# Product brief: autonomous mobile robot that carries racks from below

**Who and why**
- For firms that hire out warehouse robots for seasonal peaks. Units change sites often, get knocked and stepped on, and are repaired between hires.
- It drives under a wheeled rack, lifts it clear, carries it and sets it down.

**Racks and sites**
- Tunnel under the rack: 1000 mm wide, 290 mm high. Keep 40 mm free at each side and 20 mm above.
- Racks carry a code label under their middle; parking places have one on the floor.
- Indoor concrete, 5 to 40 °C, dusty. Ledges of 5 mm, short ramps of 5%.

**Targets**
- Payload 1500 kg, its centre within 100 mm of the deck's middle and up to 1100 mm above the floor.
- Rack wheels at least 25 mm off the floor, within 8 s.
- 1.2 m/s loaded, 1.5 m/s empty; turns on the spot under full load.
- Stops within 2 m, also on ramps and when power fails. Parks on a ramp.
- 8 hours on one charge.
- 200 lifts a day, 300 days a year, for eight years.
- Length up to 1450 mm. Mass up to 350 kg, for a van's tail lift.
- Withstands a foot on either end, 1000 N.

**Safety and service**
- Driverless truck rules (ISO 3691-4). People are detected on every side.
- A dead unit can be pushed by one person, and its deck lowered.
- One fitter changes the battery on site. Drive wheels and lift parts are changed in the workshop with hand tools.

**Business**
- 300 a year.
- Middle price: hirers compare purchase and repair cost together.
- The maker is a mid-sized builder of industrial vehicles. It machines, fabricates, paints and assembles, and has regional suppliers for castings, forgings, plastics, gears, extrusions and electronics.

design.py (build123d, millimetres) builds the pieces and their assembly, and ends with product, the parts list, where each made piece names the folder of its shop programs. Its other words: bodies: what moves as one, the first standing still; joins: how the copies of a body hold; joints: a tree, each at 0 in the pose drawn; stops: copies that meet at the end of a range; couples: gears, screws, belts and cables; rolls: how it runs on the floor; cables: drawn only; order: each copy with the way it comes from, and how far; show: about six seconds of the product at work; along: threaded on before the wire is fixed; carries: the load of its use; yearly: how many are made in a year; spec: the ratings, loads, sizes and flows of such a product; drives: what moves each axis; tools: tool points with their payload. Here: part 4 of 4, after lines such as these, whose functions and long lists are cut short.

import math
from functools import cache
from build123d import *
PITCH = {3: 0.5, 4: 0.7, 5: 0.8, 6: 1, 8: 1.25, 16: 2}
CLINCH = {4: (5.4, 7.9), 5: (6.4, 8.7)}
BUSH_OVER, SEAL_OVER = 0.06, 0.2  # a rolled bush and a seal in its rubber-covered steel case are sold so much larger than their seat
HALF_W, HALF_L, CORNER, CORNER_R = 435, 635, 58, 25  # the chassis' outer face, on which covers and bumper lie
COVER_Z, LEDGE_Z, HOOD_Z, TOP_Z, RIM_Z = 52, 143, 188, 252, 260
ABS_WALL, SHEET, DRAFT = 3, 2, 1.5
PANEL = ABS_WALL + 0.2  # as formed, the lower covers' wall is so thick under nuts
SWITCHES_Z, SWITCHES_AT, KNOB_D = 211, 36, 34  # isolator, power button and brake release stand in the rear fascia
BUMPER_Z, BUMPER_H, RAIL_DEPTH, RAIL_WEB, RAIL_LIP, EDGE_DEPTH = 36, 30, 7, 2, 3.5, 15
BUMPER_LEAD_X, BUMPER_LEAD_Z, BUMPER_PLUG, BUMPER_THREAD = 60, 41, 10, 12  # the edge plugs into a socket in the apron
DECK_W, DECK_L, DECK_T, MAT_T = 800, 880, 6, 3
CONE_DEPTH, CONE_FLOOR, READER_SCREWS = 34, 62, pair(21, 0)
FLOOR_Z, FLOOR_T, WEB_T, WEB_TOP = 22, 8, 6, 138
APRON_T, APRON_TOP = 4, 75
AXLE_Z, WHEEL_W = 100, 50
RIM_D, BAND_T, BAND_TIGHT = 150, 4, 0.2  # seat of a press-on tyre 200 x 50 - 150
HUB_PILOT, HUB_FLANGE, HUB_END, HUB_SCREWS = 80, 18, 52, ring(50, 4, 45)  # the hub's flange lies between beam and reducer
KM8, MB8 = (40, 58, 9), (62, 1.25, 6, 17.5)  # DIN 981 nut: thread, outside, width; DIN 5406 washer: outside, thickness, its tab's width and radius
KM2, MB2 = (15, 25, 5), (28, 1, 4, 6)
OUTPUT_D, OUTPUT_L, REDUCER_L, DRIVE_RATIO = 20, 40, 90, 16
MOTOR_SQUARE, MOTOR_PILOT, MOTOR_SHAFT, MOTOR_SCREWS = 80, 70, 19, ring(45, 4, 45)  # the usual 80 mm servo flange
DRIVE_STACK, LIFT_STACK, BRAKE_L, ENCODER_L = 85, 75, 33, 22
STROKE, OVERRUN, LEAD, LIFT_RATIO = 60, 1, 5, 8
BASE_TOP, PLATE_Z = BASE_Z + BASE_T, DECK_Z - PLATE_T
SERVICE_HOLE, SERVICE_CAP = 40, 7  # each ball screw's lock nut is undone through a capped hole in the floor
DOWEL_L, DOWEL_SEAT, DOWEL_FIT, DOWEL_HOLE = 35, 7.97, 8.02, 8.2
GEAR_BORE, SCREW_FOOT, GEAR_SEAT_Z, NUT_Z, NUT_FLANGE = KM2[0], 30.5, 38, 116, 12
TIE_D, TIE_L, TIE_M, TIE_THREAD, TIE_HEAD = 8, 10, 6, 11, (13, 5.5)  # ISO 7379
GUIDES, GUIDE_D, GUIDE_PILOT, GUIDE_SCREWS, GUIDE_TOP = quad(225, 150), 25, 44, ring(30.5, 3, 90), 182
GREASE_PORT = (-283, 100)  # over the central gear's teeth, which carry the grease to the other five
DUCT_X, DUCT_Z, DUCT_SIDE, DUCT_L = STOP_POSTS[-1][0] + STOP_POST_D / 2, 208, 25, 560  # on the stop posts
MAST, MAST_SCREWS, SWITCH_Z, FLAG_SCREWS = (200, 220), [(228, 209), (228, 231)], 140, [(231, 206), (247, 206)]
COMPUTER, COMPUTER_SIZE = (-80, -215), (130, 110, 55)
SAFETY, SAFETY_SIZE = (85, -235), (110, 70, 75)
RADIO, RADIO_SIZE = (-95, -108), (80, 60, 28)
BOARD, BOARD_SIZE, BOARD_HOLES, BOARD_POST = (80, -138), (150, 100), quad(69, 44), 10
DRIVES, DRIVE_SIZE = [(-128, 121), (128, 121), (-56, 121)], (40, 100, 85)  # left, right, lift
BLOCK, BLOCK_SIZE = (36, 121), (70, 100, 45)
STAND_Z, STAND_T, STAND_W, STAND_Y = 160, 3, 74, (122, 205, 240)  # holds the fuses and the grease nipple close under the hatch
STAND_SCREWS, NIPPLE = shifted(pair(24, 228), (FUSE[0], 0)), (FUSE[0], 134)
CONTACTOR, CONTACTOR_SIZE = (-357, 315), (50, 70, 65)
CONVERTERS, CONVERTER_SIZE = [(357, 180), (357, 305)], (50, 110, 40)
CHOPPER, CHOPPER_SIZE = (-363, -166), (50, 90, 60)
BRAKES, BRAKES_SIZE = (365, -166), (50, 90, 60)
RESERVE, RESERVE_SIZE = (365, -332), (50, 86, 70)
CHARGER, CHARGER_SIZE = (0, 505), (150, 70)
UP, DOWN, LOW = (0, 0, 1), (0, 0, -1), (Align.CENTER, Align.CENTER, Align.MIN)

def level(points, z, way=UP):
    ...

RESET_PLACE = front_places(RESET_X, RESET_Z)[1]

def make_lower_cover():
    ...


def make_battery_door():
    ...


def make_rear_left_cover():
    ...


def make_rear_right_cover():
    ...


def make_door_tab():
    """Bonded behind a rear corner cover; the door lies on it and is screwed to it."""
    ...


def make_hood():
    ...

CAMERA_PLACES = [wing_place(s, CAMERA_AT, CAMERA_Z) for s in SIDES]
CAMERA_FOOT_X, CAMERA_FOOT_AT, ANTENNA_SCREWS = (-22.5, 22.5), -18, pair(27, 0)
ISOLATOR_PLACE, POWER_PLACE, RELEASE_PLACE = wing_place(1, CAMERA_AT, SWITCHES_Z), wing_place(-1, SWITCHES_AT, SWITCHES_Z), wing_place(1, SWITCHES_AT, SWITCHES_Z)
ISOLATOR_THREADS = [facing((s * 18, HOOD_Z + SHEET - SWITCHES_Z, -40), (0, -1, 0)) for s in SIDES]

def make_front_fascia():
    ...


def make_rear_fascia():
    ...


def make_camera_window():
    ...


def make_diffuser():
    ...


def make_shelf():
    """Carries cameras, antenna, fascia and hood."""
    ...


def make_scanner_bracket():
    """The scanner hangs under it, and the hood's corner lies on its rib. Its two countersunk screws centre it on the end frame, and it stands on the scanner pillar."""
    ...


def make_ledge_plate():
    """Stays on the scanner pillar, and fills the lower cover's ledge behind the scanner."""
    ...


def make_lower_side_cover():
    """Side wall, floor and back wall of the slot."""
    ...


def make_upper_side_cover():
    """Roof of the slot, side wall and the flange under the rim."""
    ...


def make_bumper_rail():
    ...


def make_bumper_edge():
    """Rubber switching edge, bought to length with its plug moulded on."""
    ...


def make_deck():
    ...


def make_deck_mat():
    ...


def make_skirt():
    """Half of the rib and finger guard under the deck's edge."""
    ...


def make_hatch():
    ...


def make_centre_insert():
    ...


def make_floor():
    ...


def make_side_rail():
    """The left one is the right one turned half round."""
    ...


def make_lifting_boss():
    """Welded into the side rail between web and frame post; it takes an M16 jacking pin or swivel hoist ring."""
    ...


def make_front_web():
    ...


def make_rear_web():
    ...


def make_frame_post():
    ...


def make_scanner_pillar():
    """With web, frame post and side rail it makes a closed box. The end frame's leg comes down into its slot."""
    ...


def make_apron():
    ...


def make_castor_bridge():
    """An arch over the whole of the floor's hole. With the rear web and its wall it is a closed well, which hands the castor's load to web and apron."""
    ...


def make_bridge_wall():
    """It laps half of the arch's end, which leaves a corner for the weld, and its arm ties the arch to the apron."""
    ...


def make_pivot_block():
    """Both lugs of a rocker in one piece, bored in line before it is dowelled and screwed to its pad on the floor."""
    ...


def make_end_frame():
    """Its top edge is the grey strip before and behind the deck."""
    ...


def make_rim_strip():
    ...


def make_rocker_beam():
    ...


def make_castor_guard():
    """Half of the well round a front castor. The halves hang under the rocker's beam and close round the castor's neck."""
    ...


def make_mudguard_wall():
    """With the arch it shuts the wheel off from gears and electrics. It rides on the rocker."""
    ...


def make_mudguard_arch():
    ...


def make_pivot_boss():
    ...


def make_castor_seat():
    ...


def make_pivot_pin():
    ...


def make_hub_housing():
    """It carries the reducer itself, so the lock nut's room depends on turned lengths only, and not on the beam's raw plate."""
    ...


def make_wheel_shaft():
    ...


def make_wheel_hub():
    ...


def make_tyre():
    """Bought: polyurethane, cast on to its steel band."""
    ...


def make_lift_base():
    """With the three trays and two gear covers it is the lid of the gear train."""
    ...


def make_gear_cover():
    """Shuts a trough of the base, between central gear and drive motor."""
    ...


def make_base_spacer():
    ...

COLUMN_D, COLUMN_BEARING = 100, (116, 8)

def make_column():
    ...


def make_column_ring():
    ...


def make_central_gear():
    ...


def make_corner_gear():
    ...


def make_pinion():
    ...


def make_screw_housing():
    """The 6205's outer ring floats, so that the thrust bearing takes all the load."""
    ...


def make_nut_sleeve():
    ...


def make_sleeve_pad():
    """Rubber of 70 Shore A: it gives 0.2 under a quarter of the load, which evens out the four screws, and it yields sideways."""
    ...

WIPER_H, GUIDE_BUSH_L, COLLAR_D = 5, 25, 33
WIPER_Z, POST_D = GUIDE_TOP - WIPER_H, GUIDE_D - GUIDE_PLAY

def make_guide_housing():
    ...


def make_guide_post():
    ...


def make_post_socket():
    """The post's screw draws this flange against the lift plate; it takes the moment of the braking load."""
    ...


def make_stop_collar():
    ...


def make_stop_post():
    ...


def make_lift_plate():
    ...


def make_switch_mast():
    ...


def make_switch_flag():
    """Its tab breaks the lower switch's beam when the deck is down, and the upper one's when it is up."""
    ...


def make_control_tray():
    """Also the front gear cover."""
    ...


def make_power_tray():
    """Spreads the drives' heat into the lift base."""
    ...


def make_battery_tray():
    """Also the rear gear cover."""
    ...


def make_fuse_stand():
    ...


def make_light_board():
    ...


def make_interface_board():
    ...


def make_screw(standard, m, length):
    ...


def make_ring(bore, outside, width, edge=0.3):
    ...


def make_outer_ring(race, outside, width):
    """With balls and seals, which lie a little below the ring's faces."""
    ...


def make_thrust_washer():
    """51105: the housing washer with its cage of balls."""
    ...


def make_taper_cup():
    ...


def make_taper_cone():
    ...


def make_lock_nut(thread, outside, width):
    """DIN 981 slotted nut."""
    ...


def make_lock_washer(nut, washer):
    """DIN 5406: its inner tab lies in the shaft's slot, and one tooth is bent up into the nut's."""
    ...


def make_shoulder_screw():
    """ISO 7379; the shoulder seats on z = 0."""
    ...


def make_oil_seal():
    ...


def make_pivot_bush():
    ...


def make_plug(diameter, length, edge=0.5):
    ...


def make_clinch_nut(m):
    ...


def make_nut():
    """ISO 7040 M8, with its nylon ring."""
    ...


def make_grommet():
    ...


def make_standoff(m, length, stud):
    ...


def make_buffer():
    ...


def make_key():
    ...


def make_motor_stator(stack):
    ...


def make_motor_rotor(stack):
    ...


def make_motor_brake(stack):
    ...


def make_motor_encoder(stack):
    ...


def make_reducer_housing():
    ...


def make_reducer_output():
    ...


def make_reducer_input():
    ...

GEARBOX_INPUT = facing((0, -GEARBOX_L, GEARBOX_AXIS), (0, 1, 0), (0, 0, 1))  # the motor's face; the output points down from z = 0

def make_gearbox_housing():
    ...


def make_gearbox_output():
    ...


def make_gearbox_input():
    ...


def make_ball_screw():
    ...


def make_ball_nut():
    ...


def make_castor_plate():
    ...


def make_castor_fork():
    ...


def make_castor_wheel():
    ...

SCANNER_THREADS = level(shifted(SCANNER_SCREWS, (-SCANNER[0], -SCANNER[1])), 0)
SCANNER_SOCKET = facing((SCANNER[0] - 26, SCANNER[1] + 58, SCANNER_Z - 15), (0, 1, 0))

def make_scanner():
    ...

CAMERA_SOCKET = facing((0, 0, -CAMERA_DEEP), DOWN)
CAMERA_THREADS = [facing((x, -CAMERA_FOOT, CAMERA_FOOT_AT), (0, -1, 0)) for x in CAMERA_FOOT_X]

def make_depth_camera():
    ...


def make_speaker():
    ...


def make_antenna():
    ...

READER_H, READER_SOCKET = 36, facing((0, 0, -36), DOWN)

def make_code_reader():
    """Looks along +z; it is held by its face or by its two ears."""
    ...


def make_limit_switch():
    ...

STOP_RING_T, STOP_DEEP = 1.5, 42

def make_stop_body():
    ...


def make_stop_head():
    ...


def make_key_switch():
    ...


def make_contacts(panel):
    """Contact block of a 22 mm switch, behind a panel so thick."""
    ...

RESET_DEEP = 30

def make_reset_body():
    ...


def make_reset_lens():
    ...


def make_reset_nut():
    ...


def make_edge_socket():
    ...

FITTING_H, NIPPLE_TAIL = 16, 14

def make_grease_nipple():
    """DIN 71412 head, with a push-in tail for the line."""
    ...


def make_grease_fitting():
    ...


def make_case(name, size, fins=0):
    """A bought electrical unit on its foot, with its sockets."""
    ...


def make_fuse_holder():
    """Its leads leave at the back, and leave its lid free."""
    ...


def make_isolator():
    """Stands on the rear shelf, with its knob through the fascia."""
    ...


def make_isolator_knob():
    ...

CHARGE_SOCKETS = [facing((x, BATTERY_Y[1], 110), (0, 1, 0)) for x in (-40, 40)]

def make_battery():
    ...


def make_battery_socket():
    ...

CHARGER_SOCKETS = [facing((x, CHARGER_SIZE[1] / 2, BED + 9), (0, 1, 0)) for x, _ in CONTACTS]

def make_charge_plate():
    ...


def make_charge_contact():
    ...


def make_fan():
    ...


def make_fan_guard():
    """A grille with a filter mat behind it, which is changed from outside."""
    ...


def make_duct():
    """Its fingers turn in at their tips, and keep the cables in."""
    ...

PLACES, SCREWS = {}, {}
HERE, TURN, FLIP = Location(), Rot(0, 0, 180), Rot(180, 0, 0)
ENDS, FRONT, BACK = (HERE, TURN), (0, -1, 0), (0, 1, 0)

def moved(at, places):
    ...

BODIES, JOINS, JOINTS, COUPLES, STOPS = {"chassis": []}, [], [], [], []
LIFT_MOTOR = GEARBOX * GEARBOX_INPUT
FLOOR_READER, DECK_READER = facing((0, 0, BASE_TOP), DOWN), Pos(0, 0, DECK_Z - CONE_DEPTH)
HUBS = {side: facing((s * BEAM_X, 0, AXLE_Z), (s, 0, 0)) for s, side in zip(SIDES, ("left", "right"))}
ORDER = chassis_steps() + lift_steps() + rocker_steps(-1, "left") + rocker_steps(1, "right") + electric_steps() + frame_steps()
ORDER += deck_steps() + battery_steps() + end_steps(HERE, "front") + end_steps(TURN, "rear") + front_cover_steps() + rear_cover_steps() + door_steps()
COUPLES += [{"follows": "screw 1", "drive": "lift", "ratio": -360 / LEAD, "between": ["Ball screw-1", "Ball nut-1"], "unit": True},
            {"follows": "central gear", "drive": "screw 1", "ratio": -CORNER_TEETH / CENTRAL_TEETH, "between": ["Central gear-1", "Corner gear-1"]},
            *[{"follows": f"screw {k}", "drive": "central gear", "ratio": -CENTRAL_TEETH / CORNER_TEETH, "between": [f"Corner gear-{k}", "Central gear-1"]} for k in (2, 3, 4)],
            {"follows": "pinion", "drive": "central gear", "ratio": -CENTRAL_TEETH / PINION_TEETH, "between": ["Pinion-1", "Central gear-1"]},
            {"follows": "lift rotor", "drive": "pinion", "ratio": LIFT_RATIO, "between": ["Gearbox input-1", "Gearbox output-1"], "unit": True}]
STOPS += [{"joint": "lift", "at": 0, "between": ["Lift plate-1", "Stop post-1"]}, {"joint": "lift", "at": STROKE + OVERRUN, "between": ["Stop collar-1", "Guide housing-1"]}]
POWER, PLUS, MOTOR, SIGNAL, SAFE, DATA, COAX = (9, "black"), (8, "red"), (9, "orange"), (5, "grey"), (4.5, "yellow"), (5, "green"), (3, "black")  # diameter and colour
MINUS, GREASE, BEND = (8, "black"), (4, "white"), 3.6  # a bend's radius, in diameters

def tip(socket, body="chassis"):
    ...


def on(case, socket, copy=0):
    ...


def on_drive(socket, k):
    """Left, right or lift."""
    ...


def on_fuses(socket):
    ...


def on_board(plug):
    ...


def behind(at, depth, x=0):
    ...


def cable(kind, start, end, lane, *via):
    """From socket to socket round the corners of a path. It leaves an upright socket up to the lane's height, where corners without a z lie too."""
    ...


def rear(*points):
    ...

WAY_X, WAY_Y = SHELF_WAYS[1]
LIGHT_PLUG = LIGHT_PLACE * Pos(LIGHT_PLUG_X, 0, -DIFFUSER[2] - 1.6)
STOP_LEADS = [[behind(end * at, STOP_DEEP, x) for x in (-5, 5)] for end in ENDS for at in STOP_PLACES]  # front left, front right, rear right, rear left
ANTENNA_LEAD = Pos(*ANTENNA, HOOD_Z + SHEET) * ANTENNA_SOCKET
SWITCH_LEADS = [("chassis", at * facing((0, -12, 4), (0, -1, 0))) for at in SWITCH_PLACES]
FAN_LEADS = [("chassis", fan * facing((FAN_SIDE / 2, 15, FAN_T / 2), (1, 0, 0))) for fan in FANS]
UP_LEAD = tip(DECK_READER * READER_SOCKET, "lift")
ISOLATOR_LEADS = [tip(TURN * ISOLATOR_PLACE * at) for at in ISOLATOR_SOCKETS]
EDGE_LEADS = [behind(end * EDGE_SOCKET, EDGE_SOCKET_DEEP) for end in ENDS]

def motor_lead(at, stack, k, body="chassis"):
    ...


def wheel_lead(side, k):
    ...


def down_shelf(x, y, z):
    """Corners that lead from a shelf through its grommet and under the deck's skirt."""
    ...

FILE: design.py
def ducted(s, column, row, end=345):
    """Corners that lead from the control tray round the front screw, and back through the left or right duct."""
    x, y, z = s * (DUCT_X + 8 + 6 * column), -350 - 6 * column, DUCT_Z + 6 * row
    return [(s * 180, y, z), (x, y, z), (x, end, z)]


def stop_chain(s):
    """Corners from the front stop button of a side through its duct to the rear one."""
    front = [(s * 364, -538, 122), (s * 347, -515, 126), (s * 346, -478, 128), (s * 343, -450, 150), (s * 340, -410, 150), (s * 340, -355, DUCT_Z - 6), (s * (DUCT_X + 20), -310, DUCT_Z - 6)]
    return front + [(x, -y, z) for x, y, z in reversed(front)]


def over_castor(k):
    """Corners that lead along the rear left bridge's outer slope, under the scanner, and on behind its wall."""
    return [(-304 - 10 * k, 405, 150), (-304 - 10 * k, 450, 150), *[(-332 - 6 * k, y, 130 - 5 * k) for y in (505, 588 + 16 * k)]]


def up_right_way(k):
    """Corners that lead from the right duct through the rear shelf to the release key."""
    return [(200 + 8 * k, 400, 163), (184 + 4 * k, 496 + 6 * k, 165 - 3 * k), (172 + 10 * k, 490 + 8 * k, 199 + 20 * k), (78, 556 - 6 * k, 222 + 16 * k)]


# Rails:
#   48 V, 100 A fuse: battery - its socket - fuse - isolator - contactor - distribution block - three servo drives (30 A each, 90 A peak, fused 40 A; 16 and 4 mm2)
#     and the braking chopper, which stays with the drives when the contactor opens, and takes a whole laden stop (2.9 kJ, 4 kW) when the battery will not
#   48 V, 10 A fuse, tapped behind the isolator and ahead of the contactor: fuse - distribution block - both converters
#   24 V, 6 A, controls: converter 1 - interface board, fused 5 A - computer (3 A), safety controller (2 A), light bars, two fans and limit switches (1 A)
#   24 V, 6 A, drives: converter 2 - the drives' logic along their bus lead, and reserve battery - brake module - three brakes (0.5 A each)
#   58 V, 60 A, charging: floor contacts - the battery's own charge contactor, which keeps them dead off the dock
# Consumers:
#   left, right and lift motor: power lead from servo drive 1, servo drive 2 and the lift's; each encoder: one channel to that drive, the other to the safety controller,
#     which so knows speed, direction and deck height, picks the scanners' fields by them, and watches each stop
#   each brake: its own lead from the brake module, which cuts both poles on the safety controller's two channels
#   four stop buttons in series, two channels; both bumper edges, both scanners, both reset buttons, the release key's second contact: inputs of the safety controller
#   safety controller: passes the computer's commands to the drives; it watches them stop on their ramp, then takes the torque off, drops the brakes
#     and opens the contactor; if the ramp is not kept it does so at once
#   without power or torque the wheels' drives leave their motors' leads open; only the lift's drive shorts its windings
#   power button: switches the battery's output on and off through its management board
#   release key, which springs back from both sides, works only with the contactor open and runs on the reserve battery: held to the left it frees the wheels,
#     and about 110 N push the empty robot; held to the right it frees the lift, and the deck sinks slowly against the motor's shorted windings.
#     While the key is off its middle, the safety controller takes no reset
#   cameras and speaker (USB), code readers and radio (power over Ethernet): computer; antennas: radio
#   light bars and fans: MOSFETs on the interface board; limit switches and the battery's CAN: its inputs
# Air: each fan draws about 20 m3/h from outside through its filter, and blows it across the body to the other side's outlet: the right one over converters and drives,
#   the left one over chopper and computer. That takes 130 W out at 10 K, and keeps air flowing outward through the seams. All six wheels run in wells.
# The white line is no cable: it takes grease from the nipple under the hatch to the gears.
CABLES = [
    cable(PLUS, on("Battery socket", "plus"), on_fuses("in"), 190, (-190, 200), (-272, 216, 152), (-300, 252, 158)),
    cable(PLUS, on_fuses("out"), ISOLATOR_LEADS[0], 0, (-367, 280, 170), (-300, 374, 172), (-184, 404, 154), (-184, 488, 150), (-184, 488, 229)),
    cable(PLUS, on("Contactor", "in"), ISOLATOR_LEADS[1], 150, (-300, 360), (-172, 392), (-174, 496), (-172, 496, SWITCHES_Z)),
    cable(PLUS, on("Contactor", "out"), on("Distribution block", "plus"), 232, (-290, 196), (-60, 196)),
    cable(MINUS, on("Battery socket", "minus"), on("Distribution block", "minus"), 170),
    *[cable(kind, tip(at), tip(Pos(*CHARGER, 0) * plate), 0) for kind, at, plate in zip((PLUS, MINUS), CHARGE_SOCKETS, CHARGER_SOCKETS)],
    *[cable(POWER, on("Distribution block", name), on_drive("supply", k), lane) for k, (name, lane) in enumerate((("left", 214), ("right", 196), ("lift", 194)))],
    cable(POWER, on("Distribution block", "chopper"), on("Braking chopper", "supply"), 186, (-40, 46), (-170, 42), (-250, -60)),
    cable(SIGNAL, on("Contactor", "always"), on_fuses("control in"), 185, (-359, 280)),
    cable(SIGNAL, on_fuses("control out"), on("Distribution block", "always"), 184, (-280, 217), (-160, 182), (36, 178)),
    cable(SIGNAL, on("Distribution block", "converters"), on("Converter", "in"), 180, (110, 56), (290, 70)),
    cable(SIGNAL, on("Converter", "on"), on("Converter", "in", 1), 104, (380, 200)),
    cable(SIGNAL, on("Converter", "out"), on_board("supply"), 188, (290, 116), (176, 116), (172, -40)),
    cable(SIGNAL, on("Converter", "out", 1), on_drive("bus out", 2), 226, (310, 190), (0, 152)),
    cable(SIGNAL, on("Converter", "second", 1), on("Reserve battery", "in"), DUCT_Z + 6, (DUCT_X + 20, 330), (DUCT_X + 20, -300)),
    cable(SIGNAL, on("Reserve battery", "out"), on("Brake module", "supply"), 165),
    cable(SAFE, on("Safety controller", "brakes"), on("Brake module", "safety"), 176, (290, -205)),
    cable(SAFE, on("Brake module", "release"), behind(TURN * RELEASE_PLACE, STOP_DEEP, -5), DUCT_Z, (330, -310), (DUCT_X + 8, -308), (DUCT_X + 8, 345), *up_right_way(0)),
    cable(SAFE, on("Safety controller", "release key"), behind(TURN * RELEASE_PLACE, STOP_DEEP, 5), DUCT_Z + 6, *ducted(1, 1, -1, 355), *up_right_way(1)),
    cable(SIGNAL, on("Battery socket", "on"), behind(TURN * POWER_PLACE, RESET_DEEP), 200, (165, 380), (180, 420, 166), (182, 486, 160), (182, 484, SWITCHES_Z)),
    cable(SIGNAL, on("Brake module", "left"), wheel_lead("left", 1), 172, (270, -70), (170, -24), (-100, -70)),
    cable(SIGNAL, on("Brake module", "right"), wheel_lead("right", 1), 182, (270, -70)),
    cable(SIGNAL, on("Brake module", "lift"), motor_lead(LIFT_MOTOR, LIFT_STACK, 1), 180, (320, -350), (170, -420), (69, -440)),
    *[cable(kind, on_drive(socket, k), wheel_lead(side, j), lane) for k, side in enumerate(HUBS) for kind, socket, j, lane in ((MOTOR, "motor", 0, 212), (DATA, "encoder", 2 + k, 226))],
    *[cable(SAFE, on("Safety controller", side + " speed"), wheel_lead(side, 3 - k), 216 - 2 * k) for k, side in enumerate(HUBS)],
    cable(MOTOR, on_drive("motor", 2), motor_lead(LIFT_MOTOR, LIFT_STACK, 0), 196, (-82, 20), (-82, -110), (83, -300), (83, -390, 160), (83, -424, 150)),
    cable(DATA, on_drive("encoder", 2), motor_lead(LIFT_MOTOR, LIFT_STACK, 3), 178, (-80, 50), (-80, -120), (63, -300), (63, -390, 165), (63, -470, 165)),
    cable(SAFE, on("Safety controller", "lift height"), motor_lead(LIFT_MOTOR, LIFT_STACK, 2), 180, (100, -380), (100, -480, 140)),
    cable(SAFE, on("Safety controller", "drives"), on_drive("bus in", 1), 222, (150, -100), (150, 70)),
    cable(SAFE, on_drive("bus out", 1), on_drive("bus in", 0), 234),
    cable(SAFE, on_drive("bus out", 0), on_drive("bus in", 2), 180),
    cable(SAFE, on("Safety controller", "contactor"), on("Contactor", "coil"), DUCT_Z + 6, *ducted(-1, 2, 1, 337)),
    cable(SAFE, on("Safety controller", "stop out"), STOP_LEADS[1][0], 170, (160, -370), (160, -430), (158, -470, 125), (158, -588, 115), (320, -588, 115)),
    cable(SAFE, STOP_LEADS[1][1], STOP_LEADS[2][0], 0, *stop_chain(1)),
    cable(SAFE, STOP_LEADS[2][1], STOP_LEADS[3][0], 0, (340, 594, 36), (-340, 594, 36)),
    cable(SAFE, STOP_LEADS[0][0], STOP_LEADS[3][1], 0, *stop_chain(-1)),
    cable(SAFE, on("Safety controller", "stop in"), STOP_LEADS[0][1], 170, (-100, -300), (-160, -370, 170), (-160, -430, 170), (-158, -470, 125), (-158, -588, 115), (-320, -588, 115)),
    cable(SAFE, on("Safety controller", "front reset"), behind(RESET_PLACE, RESET_DEEP), 170, (150, -370), (150, -430), (150, -470, 110), (150, -591, 95)),
    cable(SAFE, on("Safety controller", "front bumper"), EDGE_LEADS[0], 170, (130, -370), (130, -430), (130, -470, 110), (BUMPER_LEAD_X, -560, BUMPER_LEAD_Z)),
    cable(SAFE, on("Safety controller", "rear reset"), behind(TURN * RESET_PLACE, RESET_DEEP), 208, *ducted(-1, 1, 0), *over_castor(0)),
    cable(SAFE, on("Safety controller", "rear bumper"), EDGE_LEADS[1], 208, *ducted(-1, 2, 0), *over_castor(1), (-345, 604, 70), (-280, 602, 50), (-200, 600, BUMPER_LEAD_Z)),
    cable(DATA, on("Safety controller", "front scanner"), tip(SCANNER_SOCKET), 202, (170, -372), (332, -372), (340, -400, 164), (340, -477, 164)),
    cable(DATA, on("Safety controller", "rear scanner"), tip(TURN * SCANNER_SOCKET), 224, *ducted(-1, 1, 1), (-340, 400, 164), (-340, 477, 164)),
    cable(DATA, on("Safety controller", "computer"), on("Computer", "safety"), 190),
    cable(SIGNAL, on("Computer", "left camera"), tip(CAMERA_PLACES[0] * CAMERA_SOCKET), 160, *reversed(down_shelf(2 - WAY_X, WAY_Y - 6, 160))),
    cable(SIGNAL, on("Computer", "right camera"), tip(CAMERA_PLACES[1] * CAMERA_SOCKET), 162, (-60, -280), (100, -280), *reversed(down_shelf(WAY_X - 2, WAY_Y - 6, 160))),
    cable(SIGNAL, on("Computer", "speaker"), tip(TURN * CAMERA_PLACES[0] * CAMERA_SOCKET), 236, *ducted(1, 1, 1, 366), *rear(*reversed(down_shelf(2 - WAY_X, WAY_Y - 6, 160)))),
    cable(DATA, on("Computer", "radio"), on("Radio", "computer"), 152),
    cable(COAX, on("Radio", "front"), tip(ANTENNA_LEAD), 150, (-150, -300), *reversed(down_shelf(10 - WAY_X, WAY_Y + 2, 150))),
    cable(COAX, on("Radio", "rear"), tip(TURN * ANTENNA_LEAD), 200, *ducted(-1, 0, -1, 352), *rear(*reversed(down_shelf(WAY_X - 6, WAY_Y + 8, 170)))),
    cable(DATA, on("Computer", "down"), tip(FLOOR_READER * READER_SOCKET), 147, (-50, -75, 147), (-30, -30, 128)),
    cable(DATA, on("Computer", "up"), UP_LEAD, 149, (-160, -130, 160), (-130, -65, 150), (-40, -40, 140)),
    cable(SIGNAL, on_board("computer"), on("Computer", "supply"), 152),
    cable(SIGNAL, on_board("bus"), on("Computer", "bus"), 186),
    cable(SIGNAL, on_board("safety"), on("Safety controller", "supply"), 170),
    cable(SIGNAL, on_board("battery"), on("Battery socket", "bus"), 218, (76, -40), (76, 40), (76, 160)),
    cable(SIGNAL, on_board("right fan"), FAN_LEADS[0], 122, (60, -138), (170, -138), (190, -80, 163), (190, 60, 163), (330, 122, 163), (385, 122, 135)),
    cable(SIGNAL, on_board("left fan"), FAN_LEADS[1], 168, (-60, -140), (-190, -100), (-330, -120), (-385, -122, 135)),
    cable(SIGNAL, on_board("front light"), behind(LIGHT_PLUG, 7), 154, (140, -240), (140, -420), (140, -470, 165)),
    cable(SIGNAL, on_board("rear light"), behind(TURN * LIGHT_PLUG, 7), 228, *ducted(-1, 0, 1, 360), (-200, 400, 165), (-200, 480, 165)),
    *[cable(SIGNAL, on_board(name), lead, 168 - 8 * k, (170 - 7 * k, -40), (170 - 7 * k, 182, z), (MAST[0] + 7, 182, z)) for k, (name, lead, z) in enumerate(zip(("low switch", "high switch"), SWITCH_LEADS, (109, 169)))],
    cable(GREASE, ("chassis", Pos(*GREASE_PORT, BASE_TOP + FITTING_H)), behind(Pos(*NIPPLE, STAND_Z), NIPPLE_TAIL), 105, (-305, 134, 110))]


def copies(name, piece):
    return [at * piece for at in PLACES[name]]


def screws(name):
    return copies(name, make_screw(*SCREWS[name]))


if __name__ == "__main__":
    assembly = Compound(children=[
        *copies("Floor", make_floor()),  # Floor
        *copies("Front web", make_front_web()),  # Front web
        *copies("Rear web", make_rear_web()),  # Rear web
        *copies("Side rail", make_side_rail()),  # Side rail
        *copies("Frame post", make_frame_post()),  # Frame post
        *copies("Castor bridge", make_castor_bridge()),  # Castor bridge
        *copies("Bridge wall", make_bridge_wall()),  # Bridge wall
        *copies("Scanner pillar", make_scanner_pillar()),  # Scanner pillar
        *copies("Lifting boss", make_lifting_boss()),  # Lifting boss
        *copies("Apron", make_apron()),  # Apron
        *copies("Edge socket", make_edge_socket()),  # Edge socket
        *copies("Rubber stop", make_buffer()),  # Rubber stop
        *copies("Charge plate", make_charge_plate()),  # Charge plate
        *copies("Charge contact", make_charge_contact()),  # Charge contact
        *copies("Castor plate", make_castor_plate()),  # Castor plate
        *copies("Castor fork", make_castor_fork()),  # Castor fork
        *copies("Castor wheel", make_castor_wheel()),  # Castor wheel
        *copies("Nut M8", make_nut()),  # Nut M8
        *copies("Fan", make_fan()),  # Fan
        *copies("Fan guard", make_fan_guard()),  # Fan guard
        *copies("Lift base", make_lift_base()),  # Lift base
        *copies("Stop post", make_stop_post()),  # Stop post
        *copies("Guide housing", make_guide_housing()),  # Guide housing
        *copies("Guide bush", make_ring(GUIDE_D, 28 + BUSH_OVER, GUIDE_BUSH_L)),  # Guide bush
        *copies("Wiper", make_ring(POST_D, 33 + SEAL_OVER, WIPER_H)),  # Wiper
        *copies("Guide post", make_guide_post()),  # Guide post
        *copies("Post socket", make_post_socket()),  # Post socket
        *copies("Stop collar", make_stop_collar()),  # Stop collar
        *copies("Screw housing", make_screw_housing()),  # Screw housing
        *copies("Ball screw", make_ball_screw()),  # Ball screw
        *copies("Ball nut", make_ball_nut()),  # Ball nut
        *copies("Bearing 6004 inner", make_ring(20, 27, 12)),  # Bearing 6004 inner
        *copies("Bearing 6004 outer", make_outer_ring(27, 42, 12)),  # Bearing 6004 outer
        *copies("Bearing 6205 inner", make_ring(25, 33.6, 15)),  # Bearing 6205 inner
        *copies("Bearing 6205 outer", make_outer_ring(33.6, 52, 15)),  # Bearing 6205 outer
        *copies("Thrust bearing shaft washer", make_ring(25, 42, 3.2)),  # Thrust bearing shaft washer
        *copies("Thrust bearing cage", make_thrust_washer()),  # Thrust bearing cage
        *copies("Nut sleeve", make_nut_sleeve()),  # Nut sleeve
        *copies("Sleeve pad", make_sleeve_pad()),  # Sleeve pad
        *copies("Gear key", make_key()),  # Gear key
        *copies("Corner gear", make_corner_gear()),  # Corner gear
        *copies("Lock nut KM2", make_lock_nut(*KM2)),  # Lock nut KM2
        *copies("Lock washer MB2", make_lock_washer(KM2, MB2)),  # Lock washer MB2
        *copies("Column", make_column()),  # Column
        *copies("Central gear", make_central_gear()),  # Central gear
        *copies("Column bearing inner", make_ring(COLUMN_D, 106, COLUMN_BEARING[1])),  # Column bearing inner
        *copies("Column bearing outer", make_outer_ring(106, *COLUMN_BEARING)),  # Column bearing outer
        *copies("Column ring", make_column_ring()),  # Column ring
        *copies("Gearbox housing", make_gearbox_housing()),  # Gearbox housing
        *copies("Gearbox output", make_gearbox_output()),  # Gearbox output
        *copies("Gearbox input", make_gearbox_input()),  # Gearbox input
        *copies("Pinion", make_pinion()),  # Pinion
        *copies("Lift motor stator", make_motor_stator(LIFT_STACK)),  # Lift motor stator
        *copies("Lift motor brake", make_motor_brake(LIFT_STACK)),  # Lift motor brake
        *copies("Lift motor encoder", make_motor_encoder(LIFT_STACK)),  # Lift motor encoder
        *copies("Lift motor rotor", make_motor_rotor(LIFT_STACK)),  # Lift motor rotor
        *copies("Switch mast", make_switch_mast()),  # Switch mast
        *copies("Limit switch", make_limit_switch()),  # Limit switch
        *copies("Code reader", make_code_reader()),  # Code reader
        *copies("Gear cover", make_gear_cover()),  # Gear cover
        *copies("Grease fitting", make_grease_fitting()),  # Grease fitting
        *copies("Dowel", make_plug(8, DOWEL_L)),  # Dowel
        *copies("Base spacer", make_base_spacer()),  # Base spacer
        *copies("Floor cap", make_plug(SERVICE_HOLE + SEAL_OVER, SERVICE_CAP)),  # Floor cap
        *copies("Pivot block", make_pivot_block()),  # Pivot block
        *copies("Rocker beam", make_rocker_beam()),  # Rocker beam
        *copies("Pivot boss", make_pivot_boss()),  # Pivot boss
        *copies("Castor seat", make_castor_seat()),  # Castor seat
        *copies("Castor guard", make_castor_guard()),  # Castor guard
        *copies("Pivot bush", make_pivot_bush()),  # Pivot bush
        *copies("Hub housing", make_hub_housing()),  # Hub housing
        *copies("Wheel shaft", make_wheel_shaft()),  # Wheel shaft
        *copies("Taper bearing inner", make_taper_cone()),  # Taper bearing inner
        *copies("Taper bearing outer", make_taper_cup()),  # Taper bearing outer
        *copies("Oil seal", make_oil_seal()),  # Oil seal
        *copies("Lock nut KM8", make_lock_nut(*KM8)),  # Lock nut KM8
        *copies("Lock washer MB8", make_lock_washer(KM8, MB8)),  # Lock washer MB8
        *copies("Shaft cap", make_plug(28 + SEAL_OVER, 5)),  # Shaft cap
        *copies("Reducer housing", make_reducer_housing()),  # Reducer housing
        *copies("Reducer output", make_reducer_output()),  # Reducer output
        *copies("Reducer input", make_reducer_input()),  # Reducer input
        *copies("Drive motor stator", make_motor_stator(DRIVE_STACK)),  # Drive motor stator
        *copies("Drive motor brake", make_motor_brake(DRIVE_STACK)),  # Drive motor brake
        *copies("Drive motor encoder", make_motor_encoder(DRIVE_STACK)),  # Drive motor encoder
        *copies("Drive motor rotor", make_motor_rotor(DRIVE_STACK)),  # Drive motor rotor
        *copies("Mudguard wall", make_mudguard_wall()),  # Mudguard wall
        *copies("Mudguard arch", make_mudguard_arch()),  # Mudguard arch
        *copies("Wheel hub", make_wheel_hub()),  # Wheel hub
        *copies("Tyre band", make_ring(RIM_D, RIM_D + 2 * BAND_T, WHEEL_W, 0.8)),  # Tyre band
        *copies("Tyre", make_tyre()),  # Tyre
        *copies("Pivot pin", make_pivot_pin()),  # Pivot pin
        *copies("Control tray", make_control_tray()),  # Control tray
        *copies("Computer", make_case("Computer", COMPUTER_SIZE, 5)),  # Computer
        *copies("Safety controller", make_case("Safety controller", SAFETY_SIZE)),  # Safety controller
        *copies("Radio", make_case("Radio", RADIO_SIZE)),  # Radio
        *copies("Board post", make_standoff(3, BOARD_POST, 6)),  # Board post
        *copies("Interface board", make_interface_board()),  # Interface board
        *copies("Power tray", make_power_tray()),  # Power tray
        *copies("Servo drive", make_case("Servo drive", DRIVE_SIZE, 7)),  # Servo drive
        *copies("Lift servo drive", make_case("Lift servo drive", DRIVE_SIZE, 7)),  # Lift servo drive
        *copies("Distribution block", make_case("Distribution block", BLOCK_SIZE)),  # Distribution block
        *copies("Fuse stand", make_fuse_stand()),  # Fuse stand
        *copies("Grease nipple", make_grease_nipple()),  # Grease nipple
        *copies("Fuse holder", make_fuse_holder()),  # Fuse holder
        *copies("Contactor", make_case("Contactor", CONTACTOR_SIZE)),  # Contactor
        *copies("Converter", make_case("Converter", CONVERTER_SIZE, 3)),  # Converter
        *copies("Braking chopper", make_case("Braking chopper", CHOPPER_SIZE, 5)),  # Braking chopper
        *copies("Brake module", make_case("Brake module", BRAKES_SIZE)),  # Brake module
        *copies("Reserve battery", make_case("Reserve battery", RESERVE_SIZE)),  # Reserve battery
        *copies("Battery tray", make_battery_tray()),  # Battery tray
        *copies("Clinch nut M5", make_clinch_nut(5)),  # Clinch nut M5
        *copies("Clinch nut M4", make_clinch_nut(4)),  # Clinch nut M4
        *copies("Battery socket", make_battery_socket()),  # Battery socket
        *copies("Cable duct", make_duct()),  # Cable duct
        *copies("End frame", make_end_frame()),  # End frame
        *copies("Rim strip", make_rim_strip()),  # Rim strip
        *copies("Upper side cover", make_upper_side_cover()),  # Upper side cover
        *copies("Lower side cover", make_lower_side_cover()),  # Lower side cover
        *copies("Ledge plate", make_ledge_plate()),  # Ledge plate
        *copies("Lift plate", make_lift_plate()),  # Lift plate
        *copies("Shoulder screw", make_shoulder_screw()),  # Shoulder screw
        *copies("Switch flag", make_switch_flag()),  # Switch flag
        *copies("Centre insert", make_centre_insert()),  # Centre insert
        *copies("Deck", make_deck()),  # Deck
        *copies("Skirt", make_skirt()),  # Skirt
        *copies("Deck mat", make_deck_mat()),  # Deck mat
        *copies("Hatch", make_hatch()),  # Hatch
        *copies("Battery", make_battery()),  # Battery
        *copies("Lower cover", make_lower_cover()),  # Lower cover
        *copies("Stop button", make_stop_body()),  # Stop button
        *copies("Stop button head", make_stop_head()),  # Stop button head
        *copies("Stop button ring", make_ring(22, 50, STOP_RING_T)),  # Stop button ring
        *copies("Stop contacts", make_contacts(PANEL)),  # Stop contacts
        *copies("Reset button", make_reset_body()),  # Reset button
        *copies("Reset button lens", make_reset_lens()),  # Reset button lens
        *copies("Reset button nut", make_reset_nut()),  # Reset button nut
        *copies("Diffuser", make_diffuser()),  # Diffuser
        *copies("Light board", make_light_board()),  # Light board
        *copies("Shelf", make_shelf()),  # Shelf
        *copies("Grommet", make_grommet()),  # Grommet
        *copies("Depth camera", make_depth_camera()),  # Depth camera
        *copies("Camera window", make_camera_window()),  # Camera window
        *copies("Antenna", make_antenna()),  # Antenna
        *copies("Front fascia", make_front_fascia()),  # Front fascia
        *copies("Scanner bracket", make_scanner_bracket()),  # Scanner bracket
        *copies("Scanner", make_scanner()),  # Scanner
        *copies("Hood", make_hood()),  # Hood
        *copies("Bumper rail", make_bumper_rail()),  # Bumper rail
        *copies("Bumper edge", make_bumper_edge()),  # Bumper edge
        *copies("Rear left cover", make_rear_left_cover()),  # Rear left cover
        *copies("Rear right cover", make_rear_right_cover()),  # Rear right cover
        *copies("Door tab", make_door_tab()),  # Door tab
        *copies("Battery door", make_battery_door()),  # Battery door
        *copies("Speaker", make_speaker()),  # Speaker
        *copies("Rear fascia", make_rear_fascia()),  # Rear fascia
        *copies("Isolator", make_isolator()),  # Isolator
        *copies("Isolator knob", make_isolator_knob()),  # Isolator knob
        *copies("Power button", make_reset_body()),  # Power button
        *copies("Power button lens", make_reset_lens()),  # Power button lens
        *copies("Power button nut", make_reset_nut()),  # Power button nut
        *copies("Release switch", make_key_switch()),  # Release switch
        *copies("Release contacts", make_contacts(SHEET)),  # Release contacts
        *screws("Black button screw M3x8"),  # Black button screw M3x8
        *screws("Black button screw M4x8"),  # Black button screw M4x8
        *screws("Button screw M3x6"),  # Button screw M3x6
        *screws("Button screw M3x8"),  # Button screw M3x8
        *screws("Button screw M4x6"),  # Button screw M4x6
        *screws("Button screw M4x8"),  # Button screw M4x8
        *screws("Button screw M4x12"),  # Button screw M4x12
        *screws("Button screw M4x30"),  # Button screw M4x30
        *screws("Button screw M5x8"),  # Button screw M5x8
        *screws("Button screw M5x10"),  # Button screw M5x10
        *screws("Button screw M5x12"),  # Button screw M5x12
        *screws("Button screw M8x16"),  # Button screw M8x16
        *screws("Cap screw M3x6"),  # Cap screw M3x6
        *screws("Cap screw M4x10"),  # Cap screw M4x10
        *screws("Cap screw M4x12"),  # Cap screw M4x12
        *screws("Cap screw M5x8"),  # Cap screw M5x8
        *screws("Cap screw M5x10"),  # Cap screw M5x10
        *screws("Cap screw M5x12"),  # Cap screw M5x12
        *screws("Cap screw M5x16"),  # Cap screw M5x16
        *screws("Cap screw M6x12"),  # Cap screw M6x12
        *screws("Cap screw M6x16"),  # Cap screw M6x16
        *screws("Cap screw M6x20"),  # Cap screw M6x20
        *screws("Cap screw M8x25"),  # Cap screw M8x25
        *screws("Cap screw M8x35"),  # Cap screw M8x35
        *screws("Cap screw M8x50"),  # Cap screw M8x50
        *screws("Countersunk screw M3x8"),  # Countersunk screw M3x8
        *screws("Countersunk screw M4x12"),  # Countersunk screw M4x12
        *screws("Countersunk screw M5x20"),  # Countersunk screw M5x20
        *screws("Countersunk screw M6x16"),  # Countersunk screw M6x16
        *screws("Countersunk screw M6x35"),  # Countersunk screw M6x35
        *screws("Countersunk screw M8x16"),  # Countersunk screw M8x16
        *screws("Countersunk screw M8x20"),  # Countersunk screw M8x20
        *screws("Countersunk screw M8x25"),  # Countersunk screw M8x25
        *screws("Countersunk screw M8x30"),  # Countersunk screw M8x30
        *screws("Set screw M5x8"),  # Set screw M5x8
        *screws("Set screw M6x20"),  # Set screw M6x20
        *screws("Set screw M8x25"),  # Set screw M8x25
    ])


def made(material, finish, *names):
    return {name: {"folder": name.lower().replace(" ", "_"), "material": material, "finish": finish} for name in names}

def bought(title, material, parts, **more):
    """A unit as sold; parts gives each of its pieces' finish, grams and threads."""
    return {name: {"bought": title, "material": material, **dict(zip(("finish", "grams", "threads"), facts)), **more} for name, facts in parts.items()}


def threads(m, places, depth, male=False, pitch=None):
    return [{"male": male, "d": m, "pitch": pitch or PITCH[m], "from": list(at.position), "to": list((at * Pos(0, 0, -depth)).position)} for at in places]


def servo(name, rating, grams):
    parts = zip(("stator", "rotor", "brake", "encoder"), ("black paint", "steel", "black paint", "black plastic"), grams)
    return bought(f"servo motor 80 mm, 48 V, {rating}, 3000 rpm, with 24 V spring brake 4 N m and two-channel absolute encoder", "steel", {f"{name} {part}": (finish, g) for part, finish, g in parts})


S235, S355, DC01, C45, AL_SHEET, AL_BAR = "mild steel S235", "structural steel S355", "steel DC01", "steel C45", "aluminium 5052-H32", "aluminium 6061-T6"
GREY, WHITE, BLACK, BEARING_STEEL = "#74777c paint", "#e4e4e2 paint", "#28282a paint", "bearing steel 100Cr6"
TYRE = "press-on tyre 200 x 50 - 150, cast polyurethane of 93 Shore A bonded to a steel band, 8 kN"
PIECES = {
    **made(S355, GREY, "Floor", "Side rail", "Front web", "Rear web", "Frame post", "Scanner pillar", "Lifting boss", "Rocker beam", "Pivot boss", "Castor seat"),
    **made(S235, GREY, "Apron", "Castor bridge", "Bridge wall", "End frame", "Rim strip"),
    **made(S355, "zinc steel", "Lift base", "Lift plate", "Wheel hub", "Pivot block"),
    **made(S235, "zinc steel", "Base spacer", "Stop collar"),
    **made(DC01, "zinc steel", "Switch mast", "Switch flag", "Battery tray", "Gear cover", "Fuse stand"),
    **made(DC01, BLACK, "Hatch"),
    **made(S355, BLACK, "Deck", "Skirt"),
    **made(C45, "blackened steel", "Hub housing", "Wheel shaft", "Screw housing", "Column", "Column ring", "Central gear", "Corner gear", "Pinion", "Pivot pin"),
    **made(C45, "chrome", "Guide post"),
    **made(AL_BAR, "aluminium", "Nut sleeve", "Guide housing", "Post socket", "Stop post", "Control tray", "Power tray", "Scanner bracket"),
    **made(AL_SHEET, "aluminium", "Mudguard wall", "Mudguard arch", "Castor guard", "Door tab"),
    **made(AL_SHEET, WHITE, "Upper side cover", "Lower side cover", "Front fascia", "Rear fascia", "Shelf", "Ledge plate"),
    **made("aluminium 3003-H14", BLACK, "Centre insert"),
    **made("aluminium 6063-T6", "aluminium", "Bumper rail"),
    **made("ABS", WHITE, "Hood", "Lower cover", "Battery door", "Rear left cover", "Rear right cover"),
    **made("acrylic", "#101014 plastic", "Camera window"),
    **made("acrylic", "#f4f08c plastic", "Diffuser"),
    **made("rubber NBR", "#2c2c2e rubber", "Deck mat", "Sleeve pad"),
    **made("FR4", "green", "Light board", "Interface board"),
    **{name: {"bought": f"{standard} M{m}x{length}", "finish": "stainless steel" if name.startswith(("Button", "Countersunk screw M3", "Countersunk screw M4")) else "blackened steel"} for name, (standard, m, length) in SCREWS.items()},
    **{f"Clinch nut M{m}": {"bought": f"CLINCH M{m}"} for m in CLINCH},
    **{f"Bearing {size} {part}": {"bought": f"BEARING {size}"} for size in (6004, 6205) for part in ("inner", "outer")},
    "Dowel": {"bought": "ISO2338 8x35"},
    "Nut M8": {"bought": "ISO7040 M8"},
    **bought("rubber grommet for a 35 mm hole, 35 x 28, 2 mm panel", "rubber", {"Grommet": ("black rubber", 5.3)}),
    **bought("taper roller bearing 32008, 40 x 68 x 19", BEARING_STEEL, {"Taper bearing inner": ("ground steel", 181), "Taper bearing outer": ("ground steel", 89)}),
    **bought("single-direction axial ball bearing 51105, 18.2 kN", BEARING_STEEL, {"Thrust bearing shaft washer": ("ground steel", 23), "Thrust bearing cage": ("ground steel", 37)}),
    **bought("thin section bearing 100 x 116 x 8, four-point, 9.4 kN", BEARING_STEEL, {"Column bearing inner": ("ground steel", 55), "Column bearing outer": ("ground steel", 85)}),
    **bought("rotary shaft seal 50 x 72 x 8, type A, nbr", "rubber NBR", {"Oil seal": ("black rubber", 37)}),
    **bought("wiper seal 25 x 33 x 5, nbr", "rubber NBR", {"Wiper": ("black rubber", 4)}),
    **bought("sealing end cap 28 x 5, nbr", "rubber NBR", {"Shaft cap": ("black rubber", 6)}),
    **bought("flanged composite bush 30 x 34 x 26, flange 42", "steel-backed bronze, PTFE-lined", {"Pivot bush": ("bronze", 46)}),
    **bought("wrapped composite bush 25 x 28 x 25", "steel-backed bronze, PTFE-lined", {"Guide bush": ("bronze", 23)}),
    **bought("parallel key DIN6885 A 5 x 5 x 10, steel C45", C45, {"Gear key": ("steel", 2)}),
    **bought("slotted shaft nut DIN 981 KM2, M15 x 1", "steel", {"Lock nut KM2": ("steel", 10, threads(KM2[0], [Pos(0, 0, KM2[2])], KM2[2], pitch=1))}),
    **bought("slotted shaft nut DIN 981 KM8, M40 x 1.5", "steel", {"Lock nut KM8": ("steel", 85, threads(KM8[0], [Pos(0, 0, KM8[2])], KM8[2], pitch=1.5))}),
    **bought("tab washer DIN 5406 MB2, 15 x 28 x 1", "steel", {"Lock washer MB2": ("steel", 3)}),
    **bought("tab washer DIN 5406 MB8, 40 x 62 x 1.25", "steel", {"Lock washer MB8": ("steel", 13)}),
    **bought("shoulder screw 8 x 10, M6, ISO 7379, 12.9", "alloy steel 12.9", {"Shoulder screw": ("blackened steel", 11.1, threads(TIE_M, [Pos(0, 0, -2.6)], TIE_THREAD - 2.6, True))}),
    **bought("sealing end cap 40 x 7, nbr", "rubber NBR", {"Floor cap": ("black rubber", 12)}),
    **bought("rubber buffer 20 x 20 M6, one stud 8 mm", "rubber NR", {"Rubber stop": ("black rubber", 14, threads(6, [HERE], FLOOR_T, True))}),
    **bought("brass board pillar M3 x 10 with stud", "brass", {"Board post": ("brass", 2, threads(3, [HERE], 6, True) + threads(3, [Pos(0, 0, BOARD_POST)], 6))}),
    **bought("grease nipple DIN 71412 on a bulkhead union M8 x 1, for 4 mm line", "steel", {"Grease nipple": ("zinc steel", 8, threads(8, [HERE], 6, True, 1))}),
    **bought("push-in grease fitting M6, for 4 mm line", "brass", {"Grease fitting": ("nickel", 9, threads(6, [HERE], 8, True))}),
    **bought(TYRE, "polyurethane", {"Tyre": ("#b5532a plastic", 680)}),
    **bought(TYRE, "steel", {"Tyre band": ("steel", 760)}),
    **bought("ball screw and nut 32 x 5, thread 132 long, 18.8 kN, end machined, with wipers and long-term lubricator", "steel",
             {"Ball screw": ("steel", 990, threads(GEAR_BORE, [Pos(0, 0, GEAR_SEAT_Z + 0.5)], GEAR_SEAT_Z + 0.5 - SCREW_FOOT, True, 1)), "Ball nut": ("steel", 619)}),
    **bought("heavy-duty twin-wheel swivel castor 80 mm, wheels 30 wide, trail 35, polyurethane, 6 kN", "steel",
             {"Castor plate": ("zinc steel", 800), "Castor fork": ("zinc steel", 735), "Castor wheel": ("#b5532a plastic", 560)}),
    **servo("Drive motor", "1 kW, 3.2 N m, 9.6 N m peak", (1750, 800, 600, 150)),
    **servo("Lift motor", "750 W, 2.4 N m, 7.2 N m peak", (1500, 700, 600, 150)),
    **bought("planetary gearbox 80 mm, 16:1, 120 N m", "steel",
             {"Reducer housing": ("black paint", 1800, threads(8, level(HUB_SCREWS, 0), 12) + threads(6, level(MOTOR_SCREWS, -REDUCER_L, DOWN), 16)), "Reducer output": ("steel", 850), "Reducer input": ("steel", 220)}),
    **bought("right-angle planetary gearbox 80 mm, 8:1, 50 N m", "steel",
             {"Gearbox housing": ("black paint", 2500, threads(6, moved(GEARBOX_INPUT, level(MOTOR_SCREWS, 0, DOWN)), 16)), "Gearbox output": ("steel", 1050), "Gearbox input": ("steel", 220)}),
    **bought("safety laser scanner, 275 degrees, 24 V 4 W, IP65", "aluminium", {"Scanner": ("#1c1c20 plastic", 700, threads(5, SCANNER_THREADS, 10))}),
    **bought("stereo depth camera, USB 3, 5 V 2 W", "aluminium", {"Depth camera": ("#3a3c44 paint", 90, threads(3, CAMERA_THREADS, 8))}),
    **bought("USB loudspeaker 5 V 3 W", "ABS", {"Speaker": ("black plastic", 110, threads(3, CAMERA_THREADS, 8))}),
    **bought("WLAN antenna 2.4 and 5 GHz", "ASA", {"Antenna": ("black plastic", 50, threads(3, level(ANTENNA_SCREWS, 0, DOWN), 8))}),
    **bought("code reading camera with ring light, power over Ethernet, 3 W", "aluminium", {"Code reader": ("#1c1c20 paint", 180, threads(3, level(READER_SCREWS, 0), 8))}),
    **bought("slotted optical switch, 5 mm slot, 24 V 20 mA", "PBT", {"Limit switch": ("black plastic", 4)}),
    **bought("safety switching edge 23 x 13, two-channel, 24 V, with moulded plug", "rubber EPDM", {"Bumper edge": ("#161618 rubber", 560)}),
    **bought("sealed push-in panel socket M12 x 1, four poles, 24 V", "brass", {"Edge socket": ("nickel", 12, threads(BUMPER_THREAD, [Pos(0, 0, APRON_T)], APRON_T, True, 1))}),
    **bought("emergency stop button 22 mm, 30 mm head, twist release, with 50 mm yellow ring", "PA6",
             {"Stop button": ("#d8402c plastic", 14, threads(22, [Pos(0, 0, -1)], 13, True, 1)), "Stop button head": ("#d8402c plastic", 12), "Stop button ring": ("#e0b424 plastic", 3)}),
    **bought("stop button contact block on ring nut M22 x 1, 2 NC, 24 V 3 A", "PA6", {"Stop contacts": ("dark grey plastic", 30, threads(22, [Pos(0, 0, -PANEL)], 12, pitch=1))}),
    **bought("lit panel push button 19 mm, blue, 1 NO, 24 V", "stainless steel 304",
             {"Reset button": ("#30344a paint", 22, threads(19, [Pos(0, 0, -1)], 15, True, 1)), "Reset button lens": ("#2846b4 plastic", 1)}),
    **bought("lit latching panel push button 19 mm, green, 1 NO, 24 V", "stainless steel 304",
             {"Power button": ("stainless steel", 22, threads(19, [Pos(0, 0, -1)], 15, True, 1)), "Power button lens": ("#2c9a48 plastic", 1)}),
    **bought("hex lock nut M19x1, 22 across flats, 3 high", "brass", dict.fromkeys(("Reset button nut", "Power button nut"), ("nickel", 4, threads(19, [Pos(0, 0, 3)], 3, pitch=1)))),
    **bought("panel key switch 22 mm, 3 positions, spring return to the middle from both sides", "PA6", {"Release switch": ("dark grey plastic", 25, threads(22, [Pos(0, 0, -1)], 12, True, 1))}),
    **bought("key switch contact block on ring nut M22 x 1, 2 NO, and 1 NC that opens both ways, 24 V 3 A", "PA6", {"Release contacts": ("dark grey plastic", 30, threads(22, [Pos(0, 0, -SHEET)], 12, pitch=1))}),
    **bought("fanless industrial computer 24 V 35 W", "aluminium", {"Computer": ("dark grey paint", 1100)}),
    **bought("safety controller 24 V 6 W, PL e, with safe speed inputs", "PC", {"Safety controller": ("#e0b424 plastic", 450)}),
    **bought("WLAN client, power over Ethernet, 5 W", "aluminium", {"Radio": ("aluminium", 220)}),
    **bought("servo drive 48 V, 30 A, 90 A peak, CANopen, stop ramp, safe torque off, no dynamic brake: the motor coasts when unpowered", "aluminium", {"Servo drive": ("dark grey paint", 620)}),
    **bought("servo drive 48 V, 30 A, 90 A peak, CANopen, safe torque off, shorts the windings when unpowered", "aluminium", {"Lift servo drive": ("dark grey paint", 620)}),
    **bought("fused distribution block 48 V 125 A", "PA6", {"Distribution block": ("dark grey plastic", 450)}),
    **bought("braking chopper 60 V 75 A with its 0.8 ohm resistor, 5 kJ a stop", "aluminium", {"Braking chopper": ("aluminium", 650)}),
    **bought("safe brake module 24 V, PL e, three two-pole outputs of 1 A, with release inputs", "PC", {"Brake module": ("#e0b424 plastic", 240)}),
    **bought("DC buffer unit 24 V 3 A with 1.2 Ah nickel metal hydride battery and charger", "PC", {"Reserve battery": ("dark grey plastic", 620)}),
    **bought("lockable battery isolator switch 48 V 150 A", "PA6", {"Isolator": ("black plastic", 260, threads(3, ISOLATOR_THREADS, 8)), "Isolator knob": ("#d8402c plastic", 20)}),
    **bought("two-way fuse holder with fuses 58 V 100 A and 10 A", "PA6", {"Fuse holder": ("black plastic", 130)}),
    **bought("safety contactor 48 V 150 A with precharge, coil 24 V", "PA6", {"Contactor": ("black plastic", 520)}),
    **bought("DC-DC converter 48 V to 24 V, 150 W", "aluminium", {"Converter": ("aluminium", 380)}),
    **bought("lithium iron phosphate battery 48 V 40 Ah with management board, protection, thermistors, on-off input, charge contactor and handles", "steel", {"Battery": ("#2f4f7f paint", 24000)}),
    **bought("floating drawer socket for the battery, two poles 60 V 120 A, CAN and on-off line", "PBT", {"Battery socket": ("black plastic", 260)}),
    **bought("floor charging contact set, two poles, 60 V 60 A", "PA6", {"Charge plate": ("black plastic", 290), "Charge contact": ("copper", 110)}),
    **bought("cooling fan 60 x 60 x 25, 24 V 2 W, 38 m3/h", "PBT", {"Fan": ("black plastic", 60)}),
    **bought("fan guard 80 mm with dust filter mat", "ABS", {"Fan guard": ("black plastic", 24)}),
    **bought("slotted cable duct 25 x 25, 560 long", "PVC", {"Cable duct": ("grey plastic", 90)})}

SWIVELS = [name for name in BODIES if name.endswith("swivel")]
PAYLOAD_KG = 1500  # with its centre within 100 of the deck's middle, and at most 1100 above the floor
WHEEL_RATED, WHEEL_PEAK, WHEEL_SPEED = 45, 120, 1030  # motor and reducer give 48 and 144 N m at 1125 degrees a second; the current limit keeps to the reducer's 120; 1030 is 1.8 m/s
LIFT_RATED, LIFT_PEAK, LIFT_SPEED = 18000, 30000, 12  # the drive's current limits, and it may pull down with 1800 at most; motor and gearing would give 48 kN at 12.5 mm a second
product = {
    "name": "Under-ride rack-lifting mobile robot, 1500 kg",
    "yearly": 300,
    "pieces": PIECES,
    "bodies": BODIES,
    "joins": JOINS,
    "joints": JOINTS,
    "stops": STOPS,
    "couples": COUPLES,
    "drives": [*[{"joint": side + " wheel", "by": [f"Drive motor stator-{k}", f"Drive motor rotor-{k}"], "rated": WHEEL_RATED, "peak": WHEEL_PEAK, "speed": WHEEL_SPEED, "brake": True} for k, side in enumerate(HUBS, 1)],
               {"joint": "lift", "by": ["Lift motor stator-1", "Lift motor rotor-1"], "rated": LIFT_RATED, "peak": LIFT_PEAK, "speed": LIFT_SPEED, "brake": True}],
    "tools": [{"on": "Deck-1", "at": [0, 0, RIM_Z + MAT_T], "payload_kg": PAYLOAD_KG}],
    "carries": [{"on": ["Deck-1"], "newtons": round(PAYLOAD_KG * 9.81)}],
    "rolls": {"along": list(FRONT), "wheels": [["left wheel", "Tyre-1"], ["right wheel", "Tyre-2"],
                                               *[[name, *wheels] for name, wheels in BODIES.items() if name.endswith("castor")]]},
    "cables": CABLES,
    "order": ORDER,
    "show": [{"light": True, "seconds": 0.4},
             {"move": {"roll": -120, **dict.fromkeys(SWIVELS, 180)}, "seconds": 0.6}, {"move": {"roll": -600}, "seconds": 1}, {"move": {"lift": STROKE}, "seconds": 1.4},
             {"move": {"roll": -480, **dict.fromkeys(SWIVELS, 0)}, "seconds": 0.6}, {"move": {"roll": 0}, "seconds": 1}, {"move": {"lift": 0}, "seconds": 1.4}],
    "spec": {"size": [2 * (HALF_L + EDGE_DEPTH), 2 * (HALF_W + EDGE_DEPTH), RIM_Z + MAT_T], "grams": 300000, "volts": 48, "watts": 240, "run_hours": 8}}
